**Product**
A small wheeled classroom rover. Pupils program it on a graphing calculator that rides on top.

**Who and why**
Maths and coding teachers want pupils to see a program move, measure and draw.

**It must carry**
- A calculator 87 mm wide, 15 thick and up to 190 long, held firmly and swapped by hand in seconds.
- A TI-Innovator Hub, 94 × 62 × 32 mm, fitted and freed without tools. It connects by a 2 × 10 pin socket at 2.54 pitch and a four-pin I2C port.
- Any marker 9 to 12 mm thick.
- Building-brick pins on both sides: 4.8 mm holes at 8 mm pitch, 7.8 long.

**It must do**
- Draw sharp corners with the marker.
- Resolve travel to 0.5 mm.
- Measure distance ahead to 3 m and read floor colours.
- Run at 0.2 m/s with 1 kg on top.
- Drive for an hour, and recharge overnight from micro-USB.
- Show its charge, and have one light that pupils program.
- Stop its drives by one switch.

**Limits**
- 300 × 160 × 90 mm, to fit the storage tray.
- 1 kg, without calculator and hub.
- Indoor floors, desks and paper.

**Rough handling**
- 100 N down on the middle of the top.
- 50 N on whatever holds the calculator or marker, and on the brick holes.
- 30 N on low parts that get knocked.
- When it runs into a wall, the distance sensor mustn't take the blow.
- Plastic housings round the battery in flame class V-0.

**Business**
- 20,000 a year. A middle-priced product: cost matters, but it must last for years in schools.
- We press and mould instrument cases. Our moulds take two slides at most, and assembly is by hand tools.

# The design

**Turning about a marker's tip**

The sharp corners settle the running gear. Steered front wheels would drag the tip round an arc, and four fixed wheels would scrub sideways in every turn. So I put two driven wheels on one axle, aim the marker at the floor midway between them, and carry the tail on a ball 138 mm behind.

With 1 kg on top and a rover that I budget at 0.86 kg, the weight is 18 N. If the payload sits 85 behind the axle and the rover's own centre about 40, the ball bears (9.8 × 85 + 8.4 × 40) / 138 = 8.5 N. Turning on the spot is the hard case, since the ball slides in its cup. With friction of 0.2 it drags with 1.7 N at 138, against wheels 135 apart, so each wheel pushes with 1.7 N. At a radius of 30 that is 0.052 N m, and I allow 0.055.

**Where a 32 mm hub can go**

A hub behind the calculator makes the rover too long: 190 + 94 + 66 for the nose is 350 mm, against 300. So the hub goes under the calculator, at the tail, and the deck's height follows from that stack. The ball is 18, the bay's underside lies at 22.6, its floor is 3.5 thick with guide ribs of 0.8, and 32.2 remain for the hub. The deck's underside comes to 59.1 and its top to 61. The gearmotors lie ahead of the bay with their motors pointing back, and the sensors fill the nose.

**One folded sheet**

The deck, side walls and front plate are one sheet of 5052-H32 aluminium, 1.9 thick. A moulded deck is the alternative. PC-ABS is about 29 times less stiff, so a plain plate would need to be some 5.8 thick, or have ribs where the battery has to lie.

The weakest section is the flat neck just behind the side walls, 110 wide between the bend reliefs. With 100 N right on it, the moment is 100 × 82 × 56 / 138 = 3,300 N mm. Over a section modulus of 66 mm³ that is 50 MPa, under a third of the yield strength.

At 20,000 a year a progressive die pays. It pierces, forms and blanks the sheet, the long folds follow on the brake, and holes close to them are drilled or milled afterwards. The same sheet gives the sloping tabs for the marker holder, a lanced bridge that stops the calculator, and two ears beside the distance sensor. The ears reach 81 ahead of the axle and the sensor's cans 77.8, so at the drawn sizes, and with no marker fitted, a flat wall meets the ears first.

**Drive and counting**

I buy TT-pattern gearmotors at 1:180. They give 0.5 N m at 2.5 A stalled and draw 0.15 A free, so 0.213 N m for each amp above that. At 0.48 A a wheel has 0.07 N m, and at the bridge's limit of 0.68 A it has 0.11. Any ratio under about 1:141 would miss 0.055 at the rated current. At 440 degrees a second, wheels of 60 mm run at 0.23 m/s.

Six holes in a disc on the wheel would give 24 counts a turn, or 7.9 mm each. I put the disc on the motor's tail shaft instead: 6 × 4 × 180 = 4,320 counts, or 0.044 mm. Two reflective sensors read the thin steel disc, and a moulded cover keeps fingers off it.

**Things that pupils change**

Straps over the calculator would cover its keys. Four sprung pegs with oblong heads hold its edges instead. Ribs under each head end 14 above the deck, so a calculator 15 thick lifts each peg by 1, and the springs press with about 3.8 N each. Pips 1.8 long drop into the deck and stop the pegs from turning; lifting a peg by 2.5 frees it.

The hub slides in from the tail over a latch in the bay's floor, a panel 2.1 thick between two slits. About 13 N frees it. The marker stands in a tube that leans by 35 degrees, under an M4 thumbscrew, with a moulded leaf that lays its lower end on the front rib. Brick pins get seven holes on each side of the nose and three on each side of the tail.

**Battery, board and leads**

Between deck and gearboxes there are only 17.9 mm. A round 18 mm cell would have to go between the gearboxes, which pushes the main board down there too and costs it over 30 mm of width. So two flat cells, 6 thick, lie in a tray under the deck, with the main board under the tray. The 2,800 mAh feed a 5.3 V boost converter for motors, distance sensor and logic.

The distance sensor's lead carries 5.3 V and the encoders' and I2C leads 3.3 V. I give the first a plug at 2.5 pitch and the others 2.0, so that swapping them on the main board can't put 5.3 V on a logic pin. A 20-way ribbon and a four-wire I2C lead run to the hub. The distance sensor (HC-SR04), colour sensor, rocker switch and connectors are bought.

**Mouldings, assembly and service**

Housings, wheels and pegs are PC-ABS V0, mostly with 1 degree of draft. Most are straight pulls; the hub bay and the marker holder need two slides each, the sensor carrier one. The caster cup is acetal, for its sliding ball and its springy fingers.

Block mounts, switch and light panel go on the chassis first, then battery tray, main board, nose with its sensors, marker holder and cover brackets. Gearmotors, leads and covers follow, then the bay, pegs and wheels. A wheel or a cover comes off with one screw, and a peg from above, because its nut is trapped. A battery change is slow: the board overlaps the gearboxes, so they must come out first. I accept that for the low deck.

**Check against the brief**

Two changes named below aren't in the model yet: it has no sleeves for thinner markers and no tight wheel sockets.

- **Size:** met, 265 × 144 × 80, or 82 high with the pegs lifted.
- **Mass:** 0.86 kg against 1 kg, to be weighed.
- **Calculator and hub:** the calculator's size is met, with 87.4 between the pegs and 199 behind the bridge; its firm hold and quick swap are to be tested. The hub has 94.6 × 63 × 32.2 at the tightest, only 0.2 over its height, so its fit is to be tested. The order of the ribbon's signals must still be held against the hub's data sheet.
- **Markers and corners:** 9 to 12 are clamped, but a full 12 has only 0.1 of play between the side ribs, which is to be tested. A 12 mm marker's tip is drawn within 0.4 of the axle, but tabs folded 1 degree out shift it by 1.3, so sharp corners need that fold set to a gauge. They are missed with a 9 mm marker, whose tip stands about 1.5 ahead of the axle and can also lie to one side. Before release, thinner markers must get sleeves that bring them up to 12. How many sizes the set needs has to be tried on paper, and they are loose parts that a class can lose.
- **Travel:** 0.044 mm a count, but the encoder doesn't see the gears' backlash, nor the wheel's play of 0.12 on flats 3.9 wide. If its screw slips, that is 2 × 0.12 / 3.9 × 30 = 1.8 mm on reversing, so the socket must grip the shaft before 0.5 mm at the floor is tested. The stretched tyre also grows by about 0.5 in radius, which calls for calibration.
- **Speed and payload:** met by calculation, 0.23 m/s with 1 kg, as 0.07 N m leaves the motor 86% of its free 618 degrees a second. That is 531 at 5 V, and I count on 445 at 4.9 V with the bridge's losses.
- **Sensing:** the distance sensor is rated to 4 m; colour reading is to be tested on real floors.
- **Brick pins, lights and switch:** met, with 20 holes, four charge lights, one colour light and a rocker that cuts the drives.
- **Driving time:** met. At the rated current the motors take 2 × 0.48 A × 5.3 V = 5.1 W of the battery's 10.4 Wh, and logic and distance sensor 0.6 W. Even with a fifth lost, that gives 10.4 × 0.8 / 5.7 = 1.5 hours. Charging at 0.5 A takes about 6 hours.
- **100 N on the middle:** met in the deck at 50 MPa. Each acetal wheel shaft then bears 25 N, and 25 × 6.8 / 10.2 = 17 MPa. The ball bears 70 N, and its cup and the bay's floor are to be tested. The same push right over one wheel would give some 70 MPa, about all that acetal stands; whether steel shafts are wanted for that is to be asked of the buyer.
- **50 N:** under a push down, each of the marker holder's tabs bends the deck beside the bridge's slot, where I count 8.4 of width, with 25 × 15 / 5 = 75 MPa. On the tube's front rim the lever is 31 and gives 155, too near the sheet's least yield strength of 160, so that must be worked out in full; a push from the side is to be tested. The pegs are to be tested: 50 N at 15 above the deck is 750 N mm, too much for an M3 core alone, so the joint relies on a tight shoulder, whose tightening torque must be worked out first. The brick mounts' screw threads are to be tested too.
- **30 N on low parts:** the cover's bracket sees about 31 MPa in bending; the cover itself, the caster and the sensor carrier are to be tested.
- **Wall:** not assured, and to be tested. The ears lead by 3.2. A lead of 0.2 would be lost when a fold strays by some 0.3; this one still leaves 2.9 for flex in a hard hit. A crash test has to show whether that's enough, and if not, 300 − 265 = 35 of length are free. A chair leg between them hits the sensor in any case, and a marker over about 130 long leans out past the ears and takes the wall itself. Both stay open: longer ears would spare the marker, a bar between them the sensor.
- **Flame class:** met if the housings' material is rated V-0 at 1.4, the tray's thinnest floor; the film over the cells must be ordered to the same class.
- **Floors:** turning with 1 kg on top needs a friction of 1.7 / 4.9 = 0.35 at the tyres, to be tested on desks and paper.
- **Tooling:** two slides at most, met. Hand tools do the assembly, with a soldering iron and a hand press for the encoders. Some shut-offs close at only 1 degree and some inside corners are sharp, which will cost tool care.
- **Cost and life:** not costed; years of school use are to be tested.

design.py (build123d, millimetres) builds the pieces and their assembly, and ends with product, the parts list, where each made piece names the folder of its shop programs. Its other words: bodies: what moves as one, the first standing still; joins: how the copies of a body hold; joints: a tree, each at 0 in the pose drawn; after: joints that move first; holds_by: the pair that keeps a setting, or hand, or load; stops: copies that meet at the end of a range; couples: gears, screws, belts and cables; rolls: how it runs on the floor; springs: their two ends; cables: drawn only; order: each copy with the way it comes from, and how far; show: about six seconds of the product at work; comes_out: pulls right out; along: threaded on before the wire is fixed; limbs: a latch, tab or flap that bends as part of its piece; carries: the load of its use; yearly: how many are made in a year; spec: the ratings, loads, sizes and flows of such a product; turn: leaves its place by turning; drives: what moves each axis; tools: tool points with their payload; unit: two parts of one bought reducer or screw. Part 1 of 3:

FILE: design.py
"""Calculator-driven classroom rover. x points forward from the axle, the right side is -y, the floor is z = 0."""

import math

from build123d import *


DRAFT = 1  # degrees, on mouldings where no other is given
SIDES = (1, -1)  # left, right

# Chassis: one folded sheet
SHEET = 1.9
BEND_R = SHEET
FOLD = BEND_R + SHEET
DECK = 61
UNDER = DECK - SHEET
HALF_WIDTH = 60
WALL_IN = HALF_WIDTH - SHEET
NOSE, TAIL = 62.5, -184.4
BEND_X, BEND_Y, BEND_Z = NOSE - FOLD, HALF_WIDTH - FOLD, DECK - FOLD
DECK_FRONT, DECK_EDGE = 57.6, 58.6
RELIEF_W, RELIEF_PAST, RELIEF_R = 2, 1, 0.95
RELIEF_Y = BEND_Y - RELIEF_PAST
WALL_REAR, WALL_BOTTOM = -80.3, 15
AXLE_Z = 30
SKID_HALF, SKID_Z = 7.7, 4.3
NOTCH_X, NOTCH_FRONT, NOTCH_HIGH, NOTCH_LOW = -71, -47.8, 33.3, 22
TONGUE_X, TONGUE_HALF, TONGUE_Z = -61, 5, 12
EMBOSS_Z, EMBOSS_L, EMBOSS_W, EMBOSS_H = 31, 10.6, 14, 0.6
FOOT_X0, FOOT_X1, FOOT_BEND, FOOT_END = 38.6, 48.7, 17.6, 48
FOOT_SCREW = ((FOOT_X0 + FOOT_X1) / 2, 51.6)
FOOT_HOLE, PLATE_HOLE = 3.3, 3.7  # wide: three folds lie between them
PLATE_HALF, PLATE_BOTTOM = 44, 14.5
EAR_BEND, EAR_TOP, EAR_BOTTOM, EAR_TIP, EAR_SLOPE = 41.3, 52, 22.6, 81, 5
PLATE_SCREW = (36, 29.6)
RANGER_Z, RANGER_WINDOW = 37.7, (49, 25.4)
USB_X, USB_HALF, USB_TOP, USB_TAB_HALF, USB_TAB_Z, USB_TAB_L = -40, 7.4, 47.8, 5, 43.9, 1.6
USB_BEND = USB_TAB_Z - FOLD
BRIDGE_X, BRIDGE_L, BRIDGE_W, BRIDGE_SLOT = 17.3, 24, 5.2, 2.9
WALL_SLOT_AT, WALL_SLOT = (19.5, 45.4), (8, 2.4)  # in the right wall, behind the wheel
BRIDGE_H = 4.3
TIE_SLOTS, TIE_SLOT = [(-151, 42.1), (-151, 48.3), (-97.3, 54.3)], (9.3, 3.2)
BRACKET_SCREWS = [(-72, 49), (-51, 49)]
TRAY_SCREWS = [(-19.5, 51.5), (17, 51.5)]
BAY_SCREWS = [(-179.3, 46.5), (-93.3, 46.5)]
CLEAR_2, CLEAR_26, CLEAR_3 = 2.3, 3, 3.4  # clearance holes
COLLAR_H = {2: 0.8, 2.5: 1.1}  # drawn collars, which give the threads in sheet a length of one diameter or more
PILOT_17, PILOT_2, PILOT_26, PILOT_3 = 1.3, 1.6, 2.1, 2.4  # for thread-forming screws
PILOT_DEPTH, PILOT_DRAFT, BOSS_D = 7, 0.6, 6

# Block mounts: Technic-type pin holes, 4.8 x 7.8 at 8 pitch, with a recess of 6.2 x 0.8 at both ends for a pin's collar and its lip
BLOCK_PITCH, BLOCK_HOLE, BLOCK_D, BLOCK_DEPTH, BLOCK_RECESS, BLOCK_STEP = 8, 4.8, 7.8, 7.8, 6.2, 0.8
MOUNT_X, MOUNT_Z, MOUNT_PROUD = 44.5, 45.1, 4.4
MOUNT_HOLES = [(BLOCK_PITCH * i, BLOCK_PITCH * j) for i, j in ((-1, 1), (0, 1), (1, 1), (1, 0), (1, -1), (0, -1), (-1, -1))]
MOUNT_CUT, MOUNT_NECK = 8.3, 3
REAR_BLOCK_X, REAR_BLOCK_Z, REAR_BLOCK_Y0, REAR_BLOCK_Y1 = -153, 48.5, 52, 59.8
REAR_TAB_X0, REAR_TAB_X1, REAR_TAB_Z, REAR_NOTCH_HALF, REAR_NOTCH_Z = -171.3, -134.7, 45, 11.9, 52.8
TAIL_NOTCH_X, TAIL_NOTCH_Y0, TAIL_NOTCH_Y1 = -177, 30.5, 38.3

# Pegs: for calculators 87 wide and 15 thick. The noses leave 87.4 between them, the plain sides 88.6, and the heads, turned open, 87.4.
CALCULATOR_T, PEGS, PEG_Y = 15, (-167.5, -32.5), 49.5
PEG_D, PEG_NOSE, PEG_POST, PEG_H, PEG_HEAD = 10.4, 5.8, 15, 18.8, (11.6, 25.4)
PIP_AT, PIP_D, PIP_H, PIP_HOLE, PEG_FIELDS = 4.7, 2.5, 1.8, 3, [(6.4, 4.6), (5.4, 4.6)]
PEG_GRIP, PEG_RIB_X, PEG_RIB = 1, 3, (1.6, 22)  # the calculator lifts each peg by its ribs, so that the springs clamp it with 15 N in all
PEG_LIFT, PEG_FLOOR, PEG_SCREW_L, PEG_SCREW_HOLE = 2.5, 3, 15, 3.2
WASHER_D, WASHER_T, NUT_FLATS, NUT_H = 6, 0.5, 5.5, 4
SPRING_D, SPRING_WIRE, SPRING_COILS, SPRING_FREE = 5.6, 0.5, 7, 18
SPRING_TOP = WASHER_T + PEG_SCREW_L
SPRING_FITTED = SPRING_TOP - PEG_FLOOR  # it presses with 3.2 N, with 3.8 on a calculator, and with 4.7 when the peg is lifted

# Marker holder: its axis meets the floor under the middle of the axle, and its screw clamps markers from 9 to 12
MARKER_LEAN, MARKER_SEAT, MARKER_UP, MARKER_DOWN = 35, 66, 16, 33
MARKER_D, MARKER_MOUTH, MARKER_END, MARKER_RING, MARKER_RIB, MARKER_RIB_W = 16.8, 13.8, 12.4, 2.5, 6.05, 2
LEAF_GAP, LEAF_ROOT, LEAF_T, LEAF_W, LEAF_SLIT = 8.2, -3, 1.2, 5, 1.2  # a leaf lays the marker's lower end on the front rib, with 0.14 to 0.7 N
LEAF_KNEE, LEAF_END_T = -17, 1  # it runs along the bore and thins down to its knee, so that only its tip meets a marker
THUMB_NUT_X, THUMB_NUT_FLATS, THUMB_NUT_H, THUMB_NUT_PRESS = -8.8, 7, 3.2, 0.08  # ISO 4032 M4
HOLDER_SCREW_Y, HOLDER_EAR, HOLDER_BOSS, THUMB_Z, THUMB_L = 15.3, 3, 14, 8, 12
WINDOW_REAR, WINDOW_FRONT, WINDOW_HALF = 25.7, 56.3, 22.4
HOLDER_TAB_Y0, HOLDER_TAB_Y1, HOLDER_TAB_PAST = 9, 20.4, 4.5
SIN, COS = math.sin(math.radians(MARKER_LEAN)), math.cos(math.radians(MARKER_LEAN))
HOLDER_TAB_X = (MARKER_SEAT - (DECK - FOLD) * COS - FOLD) / SIN  # where the tabs start to bend
HOLDER_TAB_L = (DECK - FOLD) * SIN - HOLDER_TAB_X * COS  # from the bend to the screws
HOLDER_PLANE = Plane((MARKER_SEAT * SIN, 0, MARKER_SEAT * COS), (COS, 0, -SIN), (SIN, 0, COS))

# Rocker: KCD1 panel cut-out
ROCKER_AT, ROCKER_CUT, ROCKER_PIVOT, ROCKER_THROW = (31, -44.6), (13, 19.2), 0.6, 24

# LED panel
PANEL_AT, PANEL_L, PANEL_W, PANEL_END_W, PANEL_H, PANEL_WINDOW = (36.5, 39), 41, 22.6, 16.6, 4.3, (31, 13)
PANEL_LUG_Y, PANEL_LUG, PANEL_SLOT, FILM_T, OVERLAY_INSET = 10, (5, 1.2), (7, 2.4), 0.38, 2.8
PANEL_SLOT_Y = PANEL_LUG_Y + (PANEL_SLOT[1] - PANEL_LUG[1]) / 2 - 0.15
GAUGE_LEDS, RGB_LED = [(-12.5 + 5.8 * k, -2.2) for k in range(4)], (11.8, -2.2)
PANEL_SCREWS, PANEL_SOCKET, LED_BOARD = [(-12, 3.6), (12, 3.6)], (0, 4), (31.6, 17)

# Wheels and gearmotors: TT pattern, 5.4 shaft with 3.7 flats, fixing holes 17.5 apart
WHEEL_R, WHEEL_W, WHEEL_Y, RIM_R, RIM_IN, RIM_BEAD, HUB_R = 30, 8.6, 63.2, 27, 23.8, 1, 9.2
SPOKES, SPOKE_W, SPOKE_SLOT, SPOKE_BLEND, TREAD_GROOVES, WHEEL_WEB = 7, 6.6, 2.4, 1.2, 90, 2.6
TYRE_STRETCH = 0.6  # the tyre is moulded 2% under the rim
SHAFT_D, SHAFT_FLATS, SHAFT_PLAY = 5.4, 3.7, 0.12
SHAFT_L = WHEEL_Y + WHEEL_W / 2 - WALL_IN
GEAR_T, GEAR_H, GEAR_FRONT, GEAR_REAR, NECK_END, CAN_END = 18.8, 22.4, 11, -26, -38, -53.5
MOTOR_SCREW_X, MOTOR_SCREW_PITCH, MOTOR_PIP_X, STRAP_X = -20.4, 17.5, -11, -32
GEAR_RATIO, TAIL_SHAFT_D, TAIL_SHAFT_END = 180, 2, -60.4

# Encoders, about the motor's axis: a bright disc with holes runs 1 over two reflective sensors, which gives 4,320 counts to a turn of the wheel
BOARD_T = 1.6
DISC_X, DISC_D, DISC_T, DISC_BORE, DISC_HOLES, DISC_HOLE, DISC_TRACK = -57.8, 17.5, 0.3, 4.15, 6, 3, 6
ENCODER_BOARD, ENCODER_BOARD_OFF, ENCODER_BOARD_HOLE = (26, 22), 4.8, 6.4
MOTOR_TAB_AT, MOTOR_TAB_HOLE, ENCODER_SOCKET, MOTOR_SOCKET = 7, 1.6, (14, -3.4), (14, 5.7)

# Encoder covers and their brackets
COVER_X0, COVER_X1, COVER_Y0, COVER_Y1, COVER_Z, COVER_DRAFT = -77.8, -48.7, 24.3, 61.5, 11.5, 1.5
COVER_WALL = 3.2
COVER_GAP, COVER_SILL, COVER_OPENING, COVER_CORNER = 0.3, 19.3, 31.6, (-74, 34, 20)
COVER_TOP = UNDER - COVER_GAP
COVER_SCREW, COVER_SCREW_Z, POST_Z = (-66.2, 34.6), 14.5, 16.5
BRACKET_T, BRACKET_Y, BRACKET_LEG, BRACKET_SHOULDER = 1.52, 40.2, (-69.9, -61.5), -74.2
BRACKET_TOP_Y, BRACKET_TOP_Z = BRACKET_Y + 2 * BRACKET_T, UNDER - 2 * BRACKET_T
BRACKET_FOOT_Y, BRACKET_FOOT_Z = BRACKET_Y - BRACKET_T, POST_Z + 2 * BRACKET_T
BRACKET_FLANGE_EDGE = [(BRACKET_SHOULDER, 44, 1), (-75.4, 46, 1), (-75.4, 55, 2), (-47.4, 55, 2), (-47.4, 44.6, 2), (BRACKET_LEG[1], 44.6, 0.8)]
BRACKET_LEG_EDGE = [(BRACKET_SHOULDER, 25, 2), (BRACKET_LEG[0], 22, 1)]
BRACKET_FOOT_EDGE = [(x, 30.8, 2) for x in BRACKET_LEG]

# Hub bay: takes a TI-Innovator Hub
HUB_L, HUB_W = 94, 62
BAY_WALL, GUIDE_H = 3.5, 0.8  # they leave 32.2 for a hub 32 high
BAY_FLOOR, BAY_HALF, BAY_REAR, BAY_FRONT, BAY_TAIL, BAY_TAIL_HALF = 22.6, 36, -176, -79.6, -184, 28.5
PORT_X0, PORT_X1, PORT_Y, PORT_Z, PORT_R = -128, -83.6, 29.4, 44.4, 1.5
RAIL_Y, RAIL_RIM, RAIL_NOTCH_Y, GUSSETS = 58.3, 4.4, BEND_Y - 0.1, (-168.5, -134)
ARCH_X, ARCH_R, RIBBON_HALF = -64.3, 20, 17
LATCH_ROOT, LATCH_HALF, LATCH_SLIT, LATCH_SLOT_X, LATCH_SLOT_Y, LATCH_SLOT_W = -152, 18, 1.2, -165, 7.5, 4
LATCH_T, LATCH_TONGUE_T, LATCH_CATCH = 2.1, 2.7, 2  # the whole panel between the slits bends: 13 N free the hub, and a push of 20 N gives 37 MPa
LATCH_X = BAY_FRONT - BAY_WALL - HUB_L - 1.2
RAIL_CLIPS = [(-117.5, 11.6), (-86, 4.4)]  # middle, length
RAIL_CLIP_Y, CLIP_W, CLIP_T, CLIP_DROP = 48.5, 9, 2.2, 6.6

# Caster
CASTER_X, BALL_D, CASTER_SCREW_Y, PAD_R, PAD_Z, FLANGE_T, CUP_R, CUP_LIP = -138.4, 18, 19.5, 21, 20, 2.7, 11.7, 8.7
FINGER_T, CASTER_SPOT = 1.6, 0.6
LATCH_HINGE = CASTER_X - PAD_R - 0.2  # the latch bends most just behind the caster's pad

# Sensor carrier
CARRIER_WALL, CARRIER_RIM = 3.5, 31
CARRIER_REAR, CARRIER_HALF = 29, BEND_Y + 0.1
CARRIER_Z, CARRIER_FRONT = FOOT_BEND - BEND_R, NOSE - SHEET
CARRIER_CORNER, CARRIER_CLIP, CARRIER_CLIP_L = (52, 45), (41.6, 20.5), 9
RANGER_X, RANGER_BOARD, RANGER_CANS, RANGER_FRONT, RANGER_SCREWS, RANGER_PINS = 62.9, (45, 20), 26, 77.8, (41, 16.5), (57.3, 26)
PLINTH_Z, PLINTH, COLOUR_X, COLOUR_BOARD, COLOUR_SCREWS = 10.6, (27, 25), 35.8, 20.4, [(-7.6, 7.6), (7.6, 7.6)]

# Battery tray and main board
TRAY_X0, TRAY_X1, TRAY_HALF, TRAY_RIB_Y, TRAY_Z, TRAY_WALL, TRAY_SIDE = -47, 20, 54.4, 45.6, 50, 2.1, 3.2
GUARD_X = BRIDGE_X - BRIDGE_W / 2 - BRIDGE_SLOT - TRAY_WALL  # a wall shuts the battery off from the bridge's slots
CELL, PROTECTOR = (50, 40, 6), (3.4, 72, 4)  # the cells may swell by a tenth
CELL_X, CELL_Y = GUARD_X - 0.5 - CELL[0] / 2, 24
CELL_REAR = CELL_X - CELL[0] / 2
PROTECTOR_X = CELL_REAR - PROTECTOR[0] / 2
INSULATOR, INSULATOR_X = (54, 89), (TRAY_X0 + TRAY_WALL + GUARD_X) / 2
BOARD_Z, BOARD_X0, BOARD_X1, BOARD_Y0, BOARD_Y1 = 47, -46.5, 20.4, -57.9, 53.2
BOARD_SCREWS = [(-27, 0), (7, 0)]
CELL_LEAD_Y, CELL_LEAD_NOTCH, CELL_LEAD_SLOT = -31, (16, 8), 13
HEADER_X, COLOUR_HEADER = -38, (7.5, -20)
HUB_PLUG, I2C_PLUG = (-85, 0, BAY_FLOOR + BAY_WALL + 2.54), (-140, -18, BAY_FLOOR + BAY_WALL + 2.3)  # where the two leads lie until a hub is docked
PIN_PITCH, HOUSING_L = 2.54, 14
COLOUR_KEY, RANGER_KEY = 3, 5  # a keying plug stops this way of the housing, and the header has no pin there
PH = {"series": "PH", "amps": 2, "pitch": 2, "ends": 3.9, "width": 4.5, "height": 6, "mated": 8}
XH = {"series": "XH", "amps": 3, "pitch": 2.5, "ends": 4.9, "width": 5.75, "height": 7, "mated": 9.8}
JST = {"Two-way": (2, PH), "Four-way": (4, PH), "Five-way": (5, PH), "Eight-way": (8, PH), "Power": (3, XH),
       "Ranger": (4, XH)}  # it carries 5.3 V, so its pitch differs from that of the encoders' and the I2C leads
SOCKETS = {  # kind, x, y, turn of the row from x
    "right motor": ("Two-way", -9, -14, 0), "left motor": ("Two-way", -9, 14, 0),
    "switch": ("Power", -3, -24.6, 0), "battery": ("Five-way", -34, CELL_LEAD_Y, 90),
    "right encoder": ("Four-way", -17.3, -22.3, 90), "left encoder": ("Four-way", -17.3, 22.3, 90), "ranger": ("Ranger", 3, 22.5, -90),
    "hub I2C": ("Four-way", -27.5, 21.5, 90), "spare I2C": ("Four-way", -27.5, -21.5, 90), "panel": ("Eight-way", 15.5, 31, 90),
}

# Edges of the chassis's left half, from tail to nose: corners (u, v, radius)
TAIL_EDGE = [(TAIL, TAIL_NOTCH_Y0, 4), (TAIL_NOTCH_X, TAIL_NOTCH_Y0, 2), (TAIL_NOTCH_X, TAIL_NOTCH_Y1, 2), (TAIL, TAIL_NOTCH_Y1, 5), (TAIL, DECK_EDGE, 10),
             (REAR_TAB_X0 - RELIEF_W, DECK_EDGE, 0.8), (REAR_TAB_X0 - RELIEF_W, RELIEF_Y, RELIEF_R), (REAR_TAB_X0, RELIEF_Y, RELIEF_R)]
REAR_TAB_EDGE = [(REAR_TAB_X0, REAR_TAB_Z, 3.1), (REAR_BLOCK_X - REAR_NOTCH_HALF, REAR_TAB_Z, 3.1), (REAR_BLOCK_X - REAR_NOTCH_HALF, REAR_NOTCH_Z, 1),
                 (REAR_BLOCK_X + REAR_NOTCH_HALF, REAR_NOTCH_Z, 1), (REAR_BLOCK_X + REAR_NOTCH_HALF, REAR_TAB_Z, 3.1), (REAR_TAB_X1, REAR_TAB_Z, 3.1)]
WAIST_EDGE = [(REAR_TAB_X1, RELIEF_Y, RELIEF_R), (REAR_TAB_X1 + RELIEF_W, RELIEF_Y, RELIEF_R), (REAR_TAB_X1 + RELIEF_W, DECK_EDGE, 0.8),
              (WALL_REAR - RELIEF_W, DECK_EDGE, 0.8), (WALL_REAR - RELIEF_W, RELIEF_Y, RELIEF_R), (WALL_REAR, RELIEF_Y, RELIEF_R)]
WALL_EDGE = [(WALL_REAR, NOTCH_HIGH, 1), (NOTCH_X, NOTCH_HIGH, 0.8), (NOTCH_X, NOTCH_LOW, 1), (TONGUE_X - TONGUE_HALF, NOTCH_LOW, 0.8),
             (TONGUE_X - TONGUE_HALF, TONGUE_Z, 1.5), (TONGUE_X + TONGUE_HALF, TONGUE_Z, 1.5), (TONGUE_X + TONGUE_HALF, NOTCH_LOW, 0.8),
             (NOTCH_FRONT, NOTCH_LOW, 0.8), (NOTCH_FRONT, WALL_BOTTOM, 1), (-SKID_HALF, WALL_BOTTOM, 1), (-SKID_HALF, SKID_Z, 5.5), (SKID_HALF, SKID_Z, 5.5),
             (SKID_HALF, WALL_BOTTOM, 1), (FOOT_X0 - RELIEF_W, WALL_BOTTOM, 1), (FOOT_X0 - RELIEF_W, FOOT_BEND + RELIEF_PAST, RELIEF_R), (FOOT_X0, FOOT_BEND + RELIEF_PAST, RELIEF_R)]
FOOT_EDGE = [(FOOT_X0, FOOT_END, 1.5), (FOOT_X1, FOOT_END, 1.5)]
WALL_NOSE_EDGE = [(FOOT_X1, FOOT_BEND, 0), (NOSE, FOOT_BEND, 4), (NOSE, BEND_Z, 4), (DECK_FRONT, BEND_Z, 0)]
SHOULDER_EDGE = [(DECK_FRONT, PLATE_HALF, 0.8)]
PLATE_UPPER_EDGE = [(PLATE_HALF, EAR_TOP + RELIEF_W, 0.8), (EAR_BEND - RELIEF_PAST, EAR_TOP + RELIEF_W, RELIEF_R), (EAR_BEND - RELIEF_PAST, EAR_TOP, RELIEF_R)]
EAR_EDGE = [(NOSE + BEND_R, EAR_TOP, 0), (EAR_TIP, EAR_TOP - EAR_SLOPE, 5), (EAR_TIP, EAR_BOTTOM + EAR_SLOPE, 5), (NOSE + BEND_R, EAR_BOTTOM, 0)]
PLATE_LOWER_EDGE = [(EAR_BEND - RELIEF_PAST, EAR_BOTTOM, RELIEF_R), (EAR_BEND - RELIEF_PAST, EAR_BOTTOM - RELIEF_W, RELIEF_R), (PLATE_HALF, EAR_BOTTOM - RELIEF_W, 0.8),
                    (PLATE_HALF, PLATE_BOTTOM, 3), (14, PLATE_BOTTOM, 2), (9.3, 21.3, 2)]

# Round holes of the left half (u, v, diameter)
DECK_HOLES = [*((x, y, CLEAR_26) for x, y in BRACKET_SCREWS + TRAY_SCREWS), *((x, y, CLEAR_3) for x, y in BAY_SCREWS),
              *((x, PEG_Y, PEG_SCREW_HOLE) for x in PEGS)]
PIP_HOLES = [(x, PEG_Y + s * PIP_AT, PIP_HOLE) for x in PEGS for s in SIDES]
WALL_HOLES = [(0, AXLE_Z, 7.6), (MOTOR_PIP_X, AXLE_Z, 4.3), (MOUNT_X, MOUNT_Z, CLEAR_3),
              *((MOTOR_SCREW_X, AXLE_Z + s * MOTOR_SCREW_PITCH / 2, CLEAR_3) for s in SIDES)]
STRAP_WINDOW = (8, 9)


def outline(corners, plane=Plane.XY):
    """A face through corners (u, v) or (u, v, radius)."""
    edges, ends, crowns = [], [], []
    if sum(a[0] * b[1] - a[1] * b[0] for a, b in zip(corners, [*corners[1:], corners[0]])) < 0:
        corners = corners[::-1]
    for k, corner in enumerate(corners):
        before, here, after = (Vector(*corners[(k + n) % len(corners)][:2]) for n in (-1, 0, 1))
        radius = corner[2] if len(corner) > 2 else 0
        back, on = (before - here).normalized(), (after - here).normalized()
        half = math.radians(back.get_angle(on)) / 2
        run = radius / math.tan(half)
        ends.append((here + back * run, here + on * run))
        crowns.append(here + (back + on).normalized() * radius * (1 / math.sin(half) - 1) if radius else None)
    for (start, end), crown, (next_start, _) in zip(ends, crowns, ends[1:] + ends[:1]):
        if crown is not None:
            edges.append(Edge.make_three_point_arc(start, crown, end))
        edges.append(Edge.make_line(end, next_start))
    return plane * Face(Wire(edges))


def span(u0, u1, v0, v1, radius=0):
    """The corners of a rectangle, by its edges."""
    return [(u0, v0, radius), (u1, v0, radius), (u1, v1, radius), (u0, v1, radius)]


def around(at, size, radius=0):
    """The corners of a rectangle, by its middle."""
    return span(at[0] - size[0] / 2, at[0] + size[0] / 2, at[1] - size[1] / 2, at[1] + size[1] / 2, radius)


def both_sides(corners):
    """An outline's left half, and its mirror image."""
    return [*corners, *((u, -v, *r) for u, v, *r in reversed(corners))]


def level(z):
    return Plane.XY.offset(z)


def side_plane(y):
    """Sketches in x and z; extrudes toward -y."""
    return Plane.XZ.offset(-y)


def front_plane(x):
    """Sketches in y and z; extrudes toward +x."""
    return Plane.YZ.offset(x)


def drafted(corners, z0, z1, draft=DRAFT):
    """The outline at z0, narrowing toward z1."""
    face = outline(corners, level(z0))
    if not draft:
        return Solid.extrude(face, (0, 0, z1 - z0))
    solid = Solid.extrude_taper(face, (0, 0, abs(z1 - z0)), draft)
    return solid if z1 > z0 else solid.mirror(level(z0))


def hollow(corners, z0, z1, radius):
    """A drafted room from its rim at z0 down to its floor at z1, which is rounded."""
    room = drafted(corners, z0, z1)
    return room.fillet(radius, room.edges().group_by(Axis.Z)[0])


def pin(at, d, z0, z1, draft=DRAFT):
    """A boss or core pin of diameter d at z0, narrowing toward z1."""
    plane, length = Plane((*at, z0), z_dir=(0, 0, z1 - z0)), abs(z1 - z0)
    if not draft:
        return Solid.make_cylinder(d / 2, length, plane)
    return Solid.make_cone(d / 2, d / 2 - length * math.tan(math.radians(draft)), length, plane)


def bend(start, end, outward, angle=90, radius=BEND_R, thickness=SHEET):
    """The sheet round a bend's axis: it begins on the outward side and turns right-handed about start to end."""
    a, b, out = Vector(start), Vector(end), Vector(outward)
    section = Face(Wire.make_polygon([a + out * radius, b + out * radius, b + out * (radius + thickness), a + out * (radius + thickness)]))
    return Solid.revolve(section, angle, Axis(a, b - a))


def collar(at, thread, face, way, thickness):
    """A collar drawn up (way 1) or down from a sheet's face, and the tapped hole through both."""
    end = face + way * COLLAR_H[thread]
    return pin(at, thread + thickness, face, end, 0), pin(at, thread, face - way * thickness, end, 0)


def nut_trap(at):
    """Keeps a peg's nut from turning, so that the peg can be changed from above."""
    corner = (NUT_FLATS + 0.3) / math.sqrt(3)
    hexagon = [(at[0] + corner * math.cos(k * math.pi / 3), at[1] + corner * math.sin(k * math.pi / 3)) for k in range(6)]
    return drafted(hexagon, UNDER, UNDER - NUT_H - 0.3) + pin(at, 3.7, UNDER, UNDER - NUT_H - 1.3)


def make_chassis():
    mitre = SHEET / 2 * math.tan(math.radians(22.5))
    bridge = [(-BRIDGE_L / 2, 0), (BRIDGE_H - BRIDGE_L / 2, BRIDGE_H), (BRIDGE_L / 2 - BRIDGE_H, BRIDGE_H), (BRIDGE_L / 2, 0)]
    with BuildPart() as chassis:
        # Deck, left half
        extrude(outline([(TAIL, 0), *TAIL_EDGE, (REAR_TAB_X0, BEND_Y), (REAR_TAB_X1, BEND_Y), *WAIST_EDGE, (WALL_REAR, BEND_Y), (DECK_FRONT, BEND_Y),
                         *SHOULDER_EDGE, (BEND_X, PLATE_HALF), (BEND_X, 0)], level(UNDER)), SHEET)
        with BuildSketch(level(UNDER)):
            for x, y, d in DECK_HOLES + PIP_HOLES:
                with Locations((x, y)):
                    Circle(d / 2)
            with Locations(TIE_SLOTS):
                SlotOverall(*TIE_SLOT)
        extrude(amount=SHEET, mode=Mode.SUBTRACT)
        # Rear tab and side wall
        add(bend((REAR_TAB_X1, BEND_Y, BEND_Z), (REAR_TAB_X0, BEND_Y, BEND_Z), (0, 0, 1)))
        add(bend((DECK_FRONT, BEND_Y, BEND_Z), (WALL_REAR, BEND_Y, BEND_Z), (0, 0, 1)))
        extrude(outline([(REAR_TAB_X0, BEND_Z), *REAR_TAB_EDGE, (REAR_TAB_X1, BEND_Z)], side_plane(HALF_WIDTH)), SHEET)
        extrude(outline([(WALL_REAR, BEND_Z), *WALL_EDGE, (FOOT_X0, FOOT_BEND), *WALL_NOSE_EDGE], side_plane(HALF_WIDTH)), SHEET)
        with BuildSketch(side_plane(HALF_WIDTH)):
            for x, z, d in WALL_HOLES:
                with Locations((x, z)):
                    Circle(d / 2)
            with Locations((STRAP_X, AXLE_Z)):
                RectangleRounded(*STRAP_WINDOW, 0.8)
            with Locations((MOUNT_X, MOUNT_Z)):
                with Locations(MOUNT_HOLES):
                    Circle(MOUNT_CUT / 2)
                with Locations((0, BLOCK_PITCH), (0, -BLOCK_PITCH)):
                    Rectangle(2 * BLOCK_PITCH, MOUNT_NECK)
                with Locations((BLOCK_PITCH, 0)):
                    Rectangle(MOUNT_NECK, 2 * BLOCK_PITCH)
        extrude(amount=SHEET, mode=Mode.SUBTRACT)
        # Emboss that stiffens the cover's tongue
        for y, mode in ((HALF_WIDTH, Mode.ADD), (WALL_IN, Mode.SUBTRACT)):
            with BuildSketch(side_plane(y + EMBOSS_H)):
                with Locations((TONGUE_X, EMBOSS_Z)):
                    RectangleRounded(EMBOSS_L, EMBOSS_W, 1)
            extrude(amount=EMBOSS_H, taper=-45, mode=mode)
        # Foot under the sensor carrier
        add(bend((FOOT_X1, BEND_Y, FOOT_BEND), (FOOT_X0, BEND_Y, FOOT_BEND), (0, 1, 0)))
        extrude(outline([(FOOT_X0, BEND_Y), *FOOT_EDGE, (FOOT_X1, BEND_Y)], level(CARRIER_Z)), -SHEET)
        add(pin(FOOT_SCREW, FOOT_HOLE, CARRIER_Z, CARRIER_Z - SHEET, 0), mode=Mode.SUBTRACT)
        # Front plate and the ear that guards the ranger
        add(bend((BEND_X, 0, BEND_Z), (BEND_X, PLATE_HALF, BEND_Z), (0, 0, 1)))
        extrude(outline([(0, BEND_Z), (PLATE_HALF, BEND_Z), *PLATE_UPPER_EDGE, (EAR_BEND, EAR_TOP), (EAR_BEND, EAR_BOTTOM), *PLATE_LOWER_EDGE,
                         (0, PLATE_LOWER_EDGE[-1][1])], front_plane(NOSE)), -SHEET)
        with BuildSketch(front_plane(NOSE)):
            with Locations((0, RANGER_Z)):
                RectangleRounded(*RANGER_WINDOW, 1)
            with Locations(PLATE_SCREW):
                Circle(PLATE_HOLE / 2)
        extrude(amount=-SHEET, mode=Mode.SUBTRACT)
        add(bend((NOSE + BEND_R, EAR_BEND, EAR_TOP), (NOSE + BEND_R, EAR_BEND, EAR_BOTTOM), (-1, 0, 0)))
        extrude(outline(EAR_EDGE, side_plane(EAR_BEND + FOLD)), SHEET)
        # Marker window, with the sloping tab for the holder, tapped M2.5
        extrude(outline([(WINDOW_REAR, 0), *marker_window(HOLDER_TAB_X, 0), (WINDOW_FRONT, 0)], level(UNDER)), SHEET, mode=Mode.SUBTRACT)
        add(bend((HOLDER_TAB_X, HOLDER_TAB_Y0, BEND_Z), (HOLDER_TAB_X, HOLDER_TAB_Y1, BEND_Z), (0, 0, 1), MARKER_LEAN))
        extrude(outline([(-HOLDER_TAB_L, HOLDER_TAB_Y0), (HOLDER_TAB_PAST, HOLDER_TAB_Y0, 2), (HOLDER_TAB_PAST, HOLDER_TAB_Y1, 2), (-HOLDER_TAB_L, HOLDER_TAB_Y1)], HOLDER_PLANE), -SHEET)
        ring, thread = collar((0, HOLDER_SCREW_Y), 2.5, -SHEET, -1, SHEET)
        add(HOLDER_PLANE * ring)
        add(HOLDER_PLANE * thread, mode=Mode.SUBTRACT)
        mirror(about=Plane.XZ)
        # Bridge that stops the calculator
        extrude(outline(around((BRIDGE_X, 0), (BRIDGE_W + 2 * BRIDGE_SLOT, BRIDGE_L), 0.8), level(UNDER)), SHEET, mode=Mode.SUBTRACT)
        extrude(outline([*((y + math.copysign(mitre, y), DECK + z) for y, z in bridge), (BRIDGE_L / 2 + mitre, UNDER),
                         *((y - math.copysign(mitre, y), UNDER + z) for y, z in reversed(bridge)), (-BRIDGE_L / 2 - mitre, UNDER)], front_plane(BRIDGE_X)), BRIDGE_W / 2, both=True)
        # Cut-outs for the rocker and the LED panel
        with BuildSketch(level(UNDER)):
            with Locations(ROCKER_AT):
                Rectangle(*ROCKER_CUT)
            with Locations(PANEL_AT):
                RectangleRounded(*PANEL_WINDOW, 1)
                with GridLocations(0, 2 * PANEL_SLOT_Y, 1, 2):
                    SlotOverall(*PANEL_SLOT)
        extrude(amount=SHEET, mode=Mode.SUBTRACT)
        # Slot and micro-USB window in the right wall, with a tab that props the socket
        with BuildSketch(side_plane(-WALL_IN)):
            with Locations(WALL_SLOT_AT):
                SlotOverall(*WALL_SLOT)
        extrude(amount=SHEET, mode=Mode.SUBTRACT)
        extrude(outline(usb_window(USB_BEND), side_plane(-WALL_IN)), SHEET, mode=Mode.SUBTRACT)
        add(bend((USB_X + USB_TAB_HALF, -BEND_Y, USB_BEND), (USB_X - USB_TAB_HALF, -BEND_Y, USB_BEND), (0, -1, 0)))
        extrude(outline(span(USB_X - USB_TAB_HALF, USB_X + USB_TAB_HALF, -BEND_Y, USB_TAB_L - BEND_Y), level(USB_TAB_Z)), -SHEET)
    return chassis.part


def marker_window(tab_end, radius):
    """The left half of the window, round a tab that reaches forward to tab_end."""
    return [(WINDOW_REAR, HOLDER_TAB_Y0, RELIEF_R), (tab_end, HOLDER_TAB_Y0, radius), (tab_end, HOLDER_TAB_Y1, radius), (WINDOW_REAR, HOLDER_TAB_Y1, RELIEF_R),
            (WINDOW_REAR, WINDOW_HALF, RELIEF_R), (WINDOW_FRONT, WINDOW_HALF, 9)]


def usb_window(tab_end):
    """The window's corners in x and z, round a tab that reaches up to tab_end."""
    half = [(USB_TAB_HALF, tab_end, 0), (USB_TAB_HALF, USB_BEND - RELIEF_PAST, RELIEF_R), (USB_HALF, USB_BEND - RELIEF_PAST, RELIEF_R), (USB_HALF, USB_TOP, 1)]
    return [*((USB_X + u, z, r) for u, z, r in half), *((USB_X - u, z, r) for u, z, r in reversed(half))]


def hub_room():
    """The room for the hub, with the gap for its ribbon in the front wall and the hollow that thins the latch panel."""
    floor, panel, tongue = BAY_FLOOR + BAY_WALL, BAY_FLOOR + LATCH_T, BAY_FLOOR + LATCH_TONGUE_T
    thinned = outline([(BAY_TAIL - 4, floor), (BAY_TAIL - 3.8, panel), (LATCH_ROOT + 4, panel, 3), (LATCH_ROOT + 7.5, floor)], side_plane(LATCH_HALF))
    stiffened = outline([(BAY_TAIL - 5, panel), (LATCH_SLOT_X + 5, panel), (LATCH_SLOT_X + 2, tongue), (BAY_TAIL - 5, tongue)], side_plane(LATCH_SLOT_Y))
    return [drafted(span(BAY_REAR - 0.05, BAY_FRONT - BAY_WALL, BAY_WALL - BAY_HALF, BAY_HALF - BAY_WALL), UNDER, floor),
            drafted(span(BAY_FRONT - 8, BAY_FRONT + 8, -RIBBON_HALF, RIBBON_HALF), UNDER, floor),
            drafted(span(BAY_TAIL - 6, BAY_REAR + 8, -BAY_TAIL_HALF - 2.2, BAY_TAIL_HALF + 2.2), UNDER, floor),
            Solid.extrude(thinned, (0, -2 * LATCH_HALF, 0)) - Solid.extrude(stiffened, (0, -2 * LATCH_SLOT_Y, 0))]


def port_windows():
    """Openings for the hub's side ports."""
    return [drafted(span(PORT_X0, PORT_X1, *sorted((s * PORT_Y, s * (BAY_HALF + 3))), PORT_R), BAY_FLOOR, PORT_Z) for s in SIDES]


def cable_clip(at, length, top, plate, side=1):
    """An L-shaped clip under a plate, as its block and the window above it that frees it."""
    x, y = at
    block = drafted(around((x, side * y), (length, CLIP_W)), top - plate, top - plate - CLIP_DROP)
    window = drafted(around((x, side * (y - CLIP_T / 2 - 0.4)), (length + 1.6, CLIP_W - CLIP_T + 0.8)), top, top - plate - CLIP_DROP + CLIP_T, 3)
    return block, window


def lip_recesses():
    """Behind the left rear block holes, for the pins' lips; they are open downward, so that the cavity forms them."""
    r, lean = BLOCK_RECESS / 2, math.radians(DRAFT)
    arch = [(-r - 0.1, -BLOCK_D), (r + 0.1, -BLOCK_D), (r, r, r - 0.1), (-r, r, r - 0.1)]
    planes = [Plane((REAR_BLOCK_X + k * BLOCK_PITCH, REAR_BLOCK_Y0 + BLOCK_STEP, REAR_BLOCK_Z), (1, 0, 0), (0, -math.cos(lean), -math.sin(lean))) for k in (-1, 0, 1)]
    return [Solid.extrude(outline(arch, plane), plane.z_dir * 2 * BLOCK_STEP) for plane in planes]


def make_hub_bay():
    floor, rail, boss_end, mouth = BAY_FLOOR + BAY_WALL, UNDER - BAY_WALL, DECK - 8, HUB_W / 2 + 0.5
    tongue, barb = BAY_FLOOR + LATCH_TONGUE_T, floor + GUIDE_H + LATCH_CATCH
    tail_edge = both_sides([(BAY_REAR + 4, BAY_TAIL_HALF + 4), (BAY_REAR + 0.8, BAY_TAIL_HALF + 4), (BAY_REAR + 0.8, BAY_TAIL_HALF, 3.5), (BAY_TAIL, BAY_TAIL_HALF, 4)])
    rail_edge = [(WALL_REAR - 0.3, BAY_HALF - 1), (WALL_REAR - 0.3, RAIL_Y, 1), (BAY_TAIL, RAIL_Y, 13), (BAY_TAIL, mouth, 2.5),
                 (TAIL_NOTCH_X - 0.4, mouth, 1), (TAIL_NOTCH_X - 0.4, BAY_HALF - 1)]
    rail_recess = [(WALL_REAR + 2, BAY_HALF - 3), (WALL_REAR + 2, RAIL_Y - 1.6), (REAR_TAB_X1 + 2.3, RAIL_Y - 1.6), (REAR_TAB_X1 + 2.3, RAIL_NOTCH_Y - 1.6),
                   (BAY_TAIL + 1.6, RAIL_NOTCH_Y - 1.6, 11), (BAY_TAIL + 1.6, TAIL_NOTCH_Y1), (BAY_REAR + 2, TAIL_NOTCH_Y1), (BAY_REAR + 2, BAY_HALF - 3)]
    with BuildPart() as bay:
        # Left rail with its rim, and the pad that fills the deck's tail notch
        add(drafted(rail_edge, UNDER, UNDER - RAIL_RIM))
        add(drafted(rail_recess, UNDER - RAIL_RIM, rail), mode=Mode.SUBTRACT)
        add(drafted(span(BAY_TAIL + 0.1, TAIL_NOTCH_X - 0.5, mouth + 0.1, TAIL_NOTCH_Y1 - 0.4, 2.4), UNDER, DECK))
        add(drafted(around(((BAY_TAIL + TAIL_NOTCH_X) / 2 - 0.2, (mouth + TAIL_NOTCH_Y1) / 2), (3, 3.4), 1), UNDER - RAIL_RIM, UNDER - 0.6), mode=Mode.SUBTRACT)
        add([pin(at, BOSS_D + 0.2, rail, boss_end) for at in BAY_SCREWS])
        add(pin((PEGS[0], PEG_Y), 11, rail, UNDER - NUT_H - 3))
        # Rear block mount
        with BuildPart() as web:
            add(drafted(span(REAR_BLOCK_X - REAR_NOTCH_HALF, REAR_BLOCK_X + REAR_NOTCH_HALF, REAR_BLOCK_Y0, RAIL_Y), rail, REAR_BLOCK_Z - BLOCK_D / 2))
            fillet(web.edges().filter_by(Axis.Y).group_by(Axis.Z)[0], 3.4)
        add(drafted(span(REAR_TAB_X0 - 0.6, REAR_TAB_X1 + 0.6, RAIL_NOTCH_Y, HALF_WIDTH), UNDER, BAY_FLOOR, 0), mode=Mode.SUBTRACT)
        with BuildSketch(side_plane(REAR_BLOCK_Y1)):
            with Locations((REAR_BLOCK_X, REAR_BLOCK_Z)):
                RectangleRounded(2 * BLOCK_PITCH + BLOCK_D - 0.4, BLOCK_D, 3.4)
        extrude(amount=REAR_BLOCK_Y1 - RAIL_NOTCH_Y, taper=-DRAFT)
        for d, depth in ((BLOCK_HOLE, BLOCK_DEPTH), (BLOCK_RECESS, BLOCK_STEP)):
            with BuildSketch(side_plane(REAR_BLOCK_Y1)):
                with Locations((REAR_BLOCK_X, REAR_BLOCK_Z)), GridLocations(BLOCK_PITCH, 0, 3, 1):
                    Circle(d / 2)
            extrude(amount=depth, mode=Mode.SUBTRACT)
        add(lip_recesses(), mode=Mode.SUBTRACT)
        add(drafted(around((REAR_BLOCK_X + 1, (REAR_BLOCK_Y0 + RAIL_NOTCH_Y) / 2), (18, 1.6)), UNDER, REAR_NOTCH_Z), mode=Mode.SUBTRACT)
        # Clips for the I2C lead, tie slots, screw holes and the trap for the peg's nut
        for x, length in RAIL_CLIPS:
            block, window = cable_clip((x, RAIL_CLIP_Y), length, UNDER, BAY_WALL)
            add(block)
            add(window, mode=Mode.SUBTRACT)
        with BuildSketch(level(UNDER)):
            with Locations(TIE_SLOTS):
                SlotOverall(*TIE_SLOT)
        extrude(amount=-BAY_WALL, mode=Mode.SUBTRACT)
        add([pin(at, PILOT_3, UNDER, boss_end, PILOT_DRAFT) for at in BAY_SCREWS], mode=Mode.SUBTRACT)
        add(nut_trap((PEGS[0], PEG_Y)), mode=Mode.SUBTRACT)
        for x in GUSSETS:
            loft([outline(span(x - 1, x + 1, BAY_HALF - 2, BAY_HALF + 6), level(rail)), outline(span(x - 0.6, x + 0.6, BAY_HALF - 2, BAY_HALF - 1), level(BAY_FLOOR + 0.5))], ruled=True)
        mirror(about=Plane.XZ)
        # Channel, port windows and the floor's tail
        add(drafted(span(BAY_REAR, BAY_FRONT, -BAY_HALF, BAY_HALF), UNDER, BAY_FLOOR))
        add(drafted(tail_edge, floor, BAY_FLOOR))
        add(hub_room() + port_windows(), mode=Mode.SUBTRACT)
        # Lip round the arch for the ribbon
        add(drafted(span(BAY_FRONT - 2.2, BAY_FRONT - 0.64, -23, 23), BAY_FLOOR, PAD_Z + 0.4))
        add(pin((ARCH_X, 0), 2 * ARCH_R + 3, BAY_FLOOR, PAD_Z + 0.4) & drafted(span(ARCH_X - 30, BAY_FRONT - 1, -23, 23), BAY_FLOOR, PAD_Z, 0))
        for s in SIDES:
            extrude(outline([(BAY_FRONT - 6, BAY_FLOOR), (BAY_FRONT - 2, PAD_Z + 0.4), (BAY_FRONT - 2, BAY_FLOOR)], side_plane(s * 17.5)), 0.7, both=True)
        add(pin((ARCH_X, 0), 2 * ARCH_R, PAD_Z, floor), mode=Mode.SUBTRACT)
        # Ribbed pad for the caster, with the holes for the hub's speaker
        add(pin((CASTER_X, 0), 2 * PAD_R, BAY_FLOOR, PAD_Z))
        add(pin((CASTER_X, 0), 2 * PAD_R - 3, PAD_Z, BAY_FLOOR), mode=Mode.SUBTRACT)
        add([drafted(around((CASTER_X, s * 8), (37, 1.5)), BAY_FLOOR, PAD_Z) for s in SIDES])
        add(drafted(span(CASTER_X - 6, CASTER_X + PAD_R - 1, -0.75, 0.75), BAY_FLOOR, PAD_Z))
        add([pin((CASTER_X, s * CASTER_SCREW_Y), BOSS_D + 0.6, BAY_FLOOR, PAD_Z) for s in SIDES])
        add([pin((CASTER_X, s * CASTER_SCREW_Y), PILOT_3, PAD_Z, floor, 0) for s in SIDES], mode=Mode.SUBTRACT)
        add([pin((CASTER_X - 16.6, y), 3, BAY_FLOOR, floor, 0) for y in (-4.8, 0, 4.8)], mode=Mode.SUBTRACT)
        # Label recess and guide ribs
        add(drafted(span(-114, -88, -24.5, 24.5, 3), BAY_FLOOR, BAY_FLOOR + 0.3), mode=Mode.SUBTRACT)
        add([drafted(span(BAY_REAR + 2, BAY_FRONT - 6, s * 25 - 0.8, s * 25 + 0.8), floor, floor + GUIDE_H) for s in SIDES])
        # Latch: two slots leave a tongue with a round tip for the thumb, two slits free the panel, and the barb has a lead-in
        add([drafted(span(BAY_TAIL - 3, LATCH_SLOT_X, s * LATCH_SLOT_Y - LATCH_SLOT_W / 2, s * LATCH_SLOT_Y + LATCH_SLOT_W / 2, 1.5), BAY_FLOOR, floor) for s in SIDES], mode=Mode.SUBTRACT)
        tips = bay.edges().filter_by(Axis.Z, tolerance=2 * DRAFT).filter_by_position(Axis.X, BAY_TAIL, BAY_TAIL + 1).filter_by_position(Axis.Y, -LATCH_HALF + 1, LATCH_HALF - 1)
        fillet(tips, 3)
        add([drafted(span(BAY_TAIL - 1, LATCH_ROOT, s * LATCH_HALF - LATCH_SLIT / 2, s * LATCH_HALF + LATCH_SLIT / 2), BAY_FLOOR, floor) for s in SIDES], mode=Mode.SUBTRACT)
        with BuildPart():
            add(drafted([(BAY_TAIL + 0.5, -4.5, 2.5), (LATCH_X, -4.5), (LATCH_X, 4.5), (BAY_TAIL + 0.5, 4.5, 2.5)], tongue, barb))
            extrude(outline([(BAY_TAIL, floor), (LATCH_X - 0.8, barb), (BAY_TAIL, barb)], side_plane(0)), 5, both=True, mode=Mode.SUBTRACT)
    return bay.part


def cover_rooms():
    """The left cover's inside, and what is cut away for the side wall and the motor."""
    floor = COVER_Z + COVER_WALL
    x, y, z = COVER_CORNER
    inside = drafted(span(COVER_X0 + COVER_WALL, COVER_X1 - COVER_WALL, COVER_Y0 + COVER_WALL, HALF_WIDTH + 0.15, 1), floor, UNDER, -COVER_DRAFT)
    inside = inside.fillet(0.8, inside.edges().group_by(Axis.Z)[0])
    return [inside - drafted(span(COVER_X0 - 5, x + COVER_WALL, COVER_Y0 - 5, y + COVER_WALL), floor - 1, z + COVER_WALL) - pin(COVER_SCREW, 7.2, floor - 1, POST_Z),
            drafted(span(COVER_X0 - 6, COVER_X1 + 6, BEND_Y - 0.1, COVER_Y1 + 6), UNDER, NOTCH_HIGH - COVER_GAP, 3.5),
            drafted(span(NOTCH_X - COVER_GAP, COVER_X1 + 5, WALL_IN - COVER_GAP, COVER_Y1 + 4), NOTCH_LOW - COVER_GAP, UNDER, -DRAFT),
            drafted(span(COVER_X1 - 6, COVER_X1 + 4, COVER_OPENING, WALL_IN - 0.1), COVER_SILL, UNDER, -DRAFT)]

def make_left_encoder_cover():
    x, y, z = COVER_CORNER
    with BuildPart() as cover:
        add(drafted(span(COVER_X0, COVER_X1, COVER_Y0, COVER_Y1, 2.4), COVER_Z, COVER_TOP, -COVER_DRAFT))
        fillet(cover.edges().group_by(Axis.Z)[0], 2.1)
        add(drafted(span(COVER_X0 - 5, x, COVER_Y0 - 5, y, 1), COVER_Z, z), mode=Mode.SUBTRACT)
        add(cover_rooms(), mode=Mode.SUBTRACT)
        # Slot for the wall's tongue, and the sunk screw
        add(drafted(span(TONGUE_X - TONGUE_HALF - 0.2, TONGUE_X + TONGUE_HALF + 0.2, WALL_IN - 0.15, HALF_WIDTH + 0.12), COVER_Z, COVER_Z + COVER_WALL + 1, 0), mode=Mode.SUBTRACT)
        add([pin(COVER_SCREW, 4.4, COVER_Z, COVER_SCREW_Z), pin(COVER_SCREW, CLEAR_2, COVER_SCREW_Z, POST_Z, 0)], mode=Mode.SUBTRACT)
    return cover.part


def make_right_encoder_cover():
    with BuildPart() as cover:
        add(make_left_encoder_cover())
        mirror(about=Plane.XZ, mode=Mode.REPLACE)
    return cover.part


def make_left_cover_bracket():
    """A Z of steel: its flange is screwed to the deck, its foot takes the cover's screw."""
    x0, x1, t = *BRACKET_LEG, BRACKET_T
    with BuildPart() as bracket:
        extrude(outline([(BRACKET_SHOULDER, BRACKET_TOP_Y), *BRACKET_FLANGE_EDGE, (x1, BRACKET_TOP_Y)], level(UNDER)), -t)
        add(bend((BRACKET_SHOULDER, BRACKET_TOP_Y, BRACKET_TOP_Z), (x1, BRACKET_TOP_Y, BRACKET_TOP_Z), (0, 0, 1), radius=t, thickness=t))
        extrude(outline([(BRACKET_SHOULDER, BRACKET_TOP_Z), *BRACKET_LEG_EDGE, (x0, BRACKET_FOOT_Z), (x1, BRACKET_FOOT_Z), (x1, BRACKET_TOP_Z)], side_plane(BRACKET_Y)), -t)
        add(bend((x0, BRACKET_FOOT_Y, BRACKET_FOOT_Z), (x1, BRACKET_FOOT_Y, BRACKET_FOOT_Z), (0, 0, -1), radius=t, thickness=t))
        extrude(outline([(x0, BRACKET_FOOT_Y), *BRACKET_FOOT_EDGE, (x1, BRACKET_FOOT_Y)], level(POST_Z)), t)
        # Tapped M2.5 and M2
        for ring, thread in [*(collar(at, 2.5, UNDER - t, -1, t) for at in BRACKET_SCREWS), collar(COVER_SCREW, 2, POST_Z + t, 1, t)]:
            add(ring)
            add(thread, mode=Mode.SUBTRACT)
    return bracket.part


def make_right_cover_bracket():
    with BuildPart() as bracket:
        add(make_left_cover_bracket())
        mirror(about=Plane.XZ, mode=Mode.REPLACE)
    return bracket.part


def socket_length(kind):
    ways, size = JST[kind]
    return size["pitch"] * (ways - 1) + size["ends"]


def tray_room():
    return hollow(span(TRAY_X0 + TRAY_WALL, TRAY_X1 - TRAY_WALL, TRAY_SIDE - TRAY_HALF, TRAY_HALF - TRAY_SIDE, 0.8), UNDER, TRAY_Z + TRAY_WALL, 0.5)


def cell_lead_way():
    """A slot in the tray's floor and rear wall, open to the rim: it passes the battery's lead with its plug on."""
    return drafted(span(TRAY_X0 - 3, CELL_REAR, CELL_LEAD_Y - CELL_LEAD_SLOT / 2, CELL_LEAD_Y + CELL_LEAD_SLOT / 2, 1), TRAY_Z, UNDER)


def make_battery_tray():
    floor, seat = TRAY_Z + TRAY_WALL, BOARD_Z + BOARD_T
    ears = [(x, s * y) for x, y in TRAY_SCREWS for s in SIDES]
    with BuildPart() as tray:
        add(drafted(span(TRAY_X0, TRAY_X1, -TRAY_HALF, TRAY_HALF, 2), UNDER, TRAY_Z))
        add(tray_room(), mode=Mode.SUBTRACT)
        # Hollows for the tails of the connectors' pins
        rows = [((x, y), (4, socket_length(kind)) if turn else (socket_length(kind), 4)) for kind, x, y, turn in SOCKETS.values()]
        rows += [((HEADER_X, 0), (6, 11 * PIN_PITCH)), (COLOUR_HEADER, (4, 8 * PIN_PITCH))]
        add([drafted(around(at, size, 0.8), TRAY_Z, TRAY_Z + 0.7) for at, size in rows], mode=Mode.SUBTRACT)
        # Bosses for the deck screws, and the ribs that the main board lies on
        add([pin(at, BOSS_D - 0.8, floor, UNDER) for at in ears] + [pin(at, BOSS_D - 2, TRAY_Z, seat) for at in ears])
        add([drafted(span(TRAY_X0 + 1, TRAY_X1 - 1, s * TRAY_RIB_Y - 0.7, s * TRAY_RIB_Y + 0.7), TRAY_Z, seat) for s in SIDES])
        add(drafted(around((TRAY_X0 + 1.4, 0), (1.4, 46)), TRAY_Z, seat))
        add([pin(at, PILOT_26, UNDER, UNDER - PILOT_DEPTH, PILOT_DRAFT) for at in ears], mode=Mode.SUBTRACT)
        # Guard wall and ribs round the cells, with the bosses for the main board
        add(drafted(span(GUARD_X, GUARD_X + TRAY_WALL, 1 - TRAY_HALF, TRAY_HALF - 1), floor, UNDER))
        add([drafted(span(x, TRAY_X1 - 1, y - 0.7, y + 0.7), floor, floor + 4.6) for x, y in ((TRAY_X0 + 1, -TRAY_RIB_Y), (CELL_REAR + 1, 0), (TRAY_X0 + 1, TRAY_RIB_Y))])
        for at in BOARD_SCREWS:
            add([pin(at, BOSS_D, floor, floor + 4.8), pin(at, BOSS_D, TRAY_Z, seat)])
            add(pin(at, PILOT_26, seat, seat + PILOT_DEPTH, PILOT_DRAFT), mode=Mode.SUBTRACT)
        # Traps for the front pegs' nuts
        add([pin((PEGS[1], s * PEG_Y), 9, floor, UNDER, 0.6) for s in SIDES])
        add([nut_trap((PEGS[1], s * PEG_Y)) for s in SIDES], mode=Mode.SUBTRACT)
        add(cell_lead_way(), mode=Mode.SUBTRACT)
    return tray.part


def make_cell_insulator():
    """Self-adhesive film between the cells and the deck."""
    with BuildPart() as film:
        extrude(outline(around((0, 0), INSULATOR, 1)), FILM_T)
    return film.part


def carrier_rooms():
    """The carrier's inside: its tray, the hollow of the plinth, and the gap in the rear wall for the marker."""
    w, (x, y) = CARRIER_WALL, CARRIER_CORNER
    inside = both_sides([(CARRIER_REAR + w, CARRIER_HALF - w, 1.2), (x - w, CARRIER_HALF - w, 1.2), (x - w, y - w, 1.2), (CARRIER_FRONT - w, y - w, 1.2)])
    return [hollow(inside, CARRIER_RIM, CARRIER_Z + w, 0.8),
            drafted(around((COLOUR_X, 0), (PLINTH[0] - 2 * w, PLINTH[1] - 2 * w), 1), CARRIER_Z + w, PLINTH_Z + w),
            drafted(span(COLOUR_X - PLINTH[0] / 2 - 2, CARRIER_REAR + 6, -PLINTH[1] / 2 - 1, PLINTH[1] / 2 + 1), CARRIER_RIM, CARRIER_Z + w)]


def ranger_plug_way():
    """It takes the five-way housing in one place only, with the stopped way to the left of the pins."""
    return drafted(span(RANGER_PINS[0] - 3.4, RANGER_X + 4, -2 * PIN_PITCH - 0.8, 3 * PIN_PITCH + 0.8), CARRIER_Z, RANGER_Z - 5)


def make_sensor_carrier():
    w, (x, y) = CARRIER_WALL, CARRIER_CORNER
    floor, frame = CARRIER_Z + w, (RANGER_WINDOW[0] - 0.8, RANGER_WINDOW[1] - 0.8)
    with BuildPart() as carrier:
        add(drafted(both_sides([(CARRIER_REAR, CARRIER_HALF, 2), (x, CARRIER_HALF, 2), (x, y), (CARRIER_FRONT + 1, y)]), CARRIER_RIM, CARRIER_Z))
        add(drafted(around((COLOUR_X, 0), PLINTH, 2.5), floor, PLINTH_Z - 1.4))
        add(carrier_rooms(), mode=Mode.SUBTRACT)
        # Seat of the colour sensor, open to the right for its plug
        add(drafted(span(COLOUR_X - COLOUR_BOARD / 2 - 0.3, COLOUR_X + COLOUR_BOARD / 2 + 0.3, -PLINTH[1], COLOUR_BOARD / 2 + 0.3), PLINTH_Z - 1.4, PLINTH_Z), mode=Mode.SUBTRACT)
        for u, v in COLOUR_SCREWS:
            add(pin((COLOUR_X + u, v), 4.4, PLINTH_Z + w, PLINTH_Z + 6.6))
            add(pin((COLOUR_X + u, v), PILOT_2, PLINTH_Z, PLINTH_Z + 5.2, 0), mode=Mode.SUBTRACT)
        # Wall behind the ranger, towers for the front screws, bosses over the feet
        add(drafted(span(CARRIER_FRONT - w - 0.4, CARRIER_FRONT + 1, -26, 26), floor, RANGER_Z + frame[1] / 2 + 0.5))
        for s in SIDES:
            add(drafted(span(x, CARRIER_FRONT + 1, s * PLATE_SCREW[0] - 3.6, s * PLATE_SCREW[0] + 3.6), floor, PLATE_SCREW[1] + 3))
            add(drafted(span(x + 1.8, CARRIER_FRONT - 1.8, s * PLATE_SCREW[0] - 1.9, s * PLATE_SCREW[0] + 1.9), CARRIER_Z, PLATE_SCREW[1] - 3), mode=Mode.SUBTRACT)
            add(pin((FOOT_SCREW[0], s * FOOT_SCREW[1]), BOSS_D, floor, CARRIER_Z + PILOT_DEPTH + 1.6))
            add(pin((FOOT_SCREW[0], s * FOOT_SCREW[1]), PILOT_26, CARRIER_Z, CARRIER_Z + PILOT_DEPTH, 0), mode=Mode.SUBTRACT)
            add(drafted(around((COLOUR_X + 5, s * 33), (15, 3.4)), CARRIER_Z, floor), mode=Mode.SUBTRACT)
            add([drafted(span(CARRIER_REAR + 1, end, s * rib - 1.2, s * rib + 1.2), floor, CARRIER_RIM - 1) for rib, end in ((28.4, CARRIER_FRONT - 1), (42.6, x))])
        split(bisect_by=front_plane(CARRIER_FRONT), keep=Keep.BOTTOM)
        # Frame that fills the front plate's window, with the ranger's four pads
        extrude(outline(around((0, RANGER_Z), frame, 1), front_plane(CARRIER_FRONT)), 3.4, taper=DRAFT)
        extrude(outline(around((0, RANGER_Z), (RANGER_BOARD[0] + 0.5, RANGER_BOARD[1] + 1), 0.5), front_plane(CARRIER_FRONT)), 3.4, taper=-DRAFT, mode=Mode.SUBTRACT)
        with BuildSketch(front_plane(CARRIER_FRONT)):
            with Locations((0, RANGER_Z)), GridLocations(*RANGER_SCREWS, 2, 2):
                Rectangle(5, 5)
        extrude(amount=RANGER_X - CARRIER_FRONT)
        with BuildSketch(front_plane(RANGER_X)):
            with Locations((0, RANGER_Z)), GridLocations(*RANGER_SCREWS, 2, 2):
                Circle(PILOT_17 / 2)
        extrude(amount=-4, mode=Mode.SUBTRACT)
        with BuildSketch(front_plane(CARRIER_FRONT)):
            with Locations((0, PLATE_SCREW[1])), GridLocations(2 * PLATE_SCREW[0], 0, 2, 1):
                Circle(PILOT_3 / 2)
        extrude(amount=-PILOT_DEPTH, mode=Mode.SUBTRACT)
        # Way and clip for the ranger's lead
        add(ranger_plug_way(), mode=Mode.SUBTRACT)
        block, window = cable_clip(CARRIER_CLIP, CARRIER_CLIP_L, floor, w)
        add(block)
        add(window, mode=Mode.SUBTRACT)
    return carrier.part
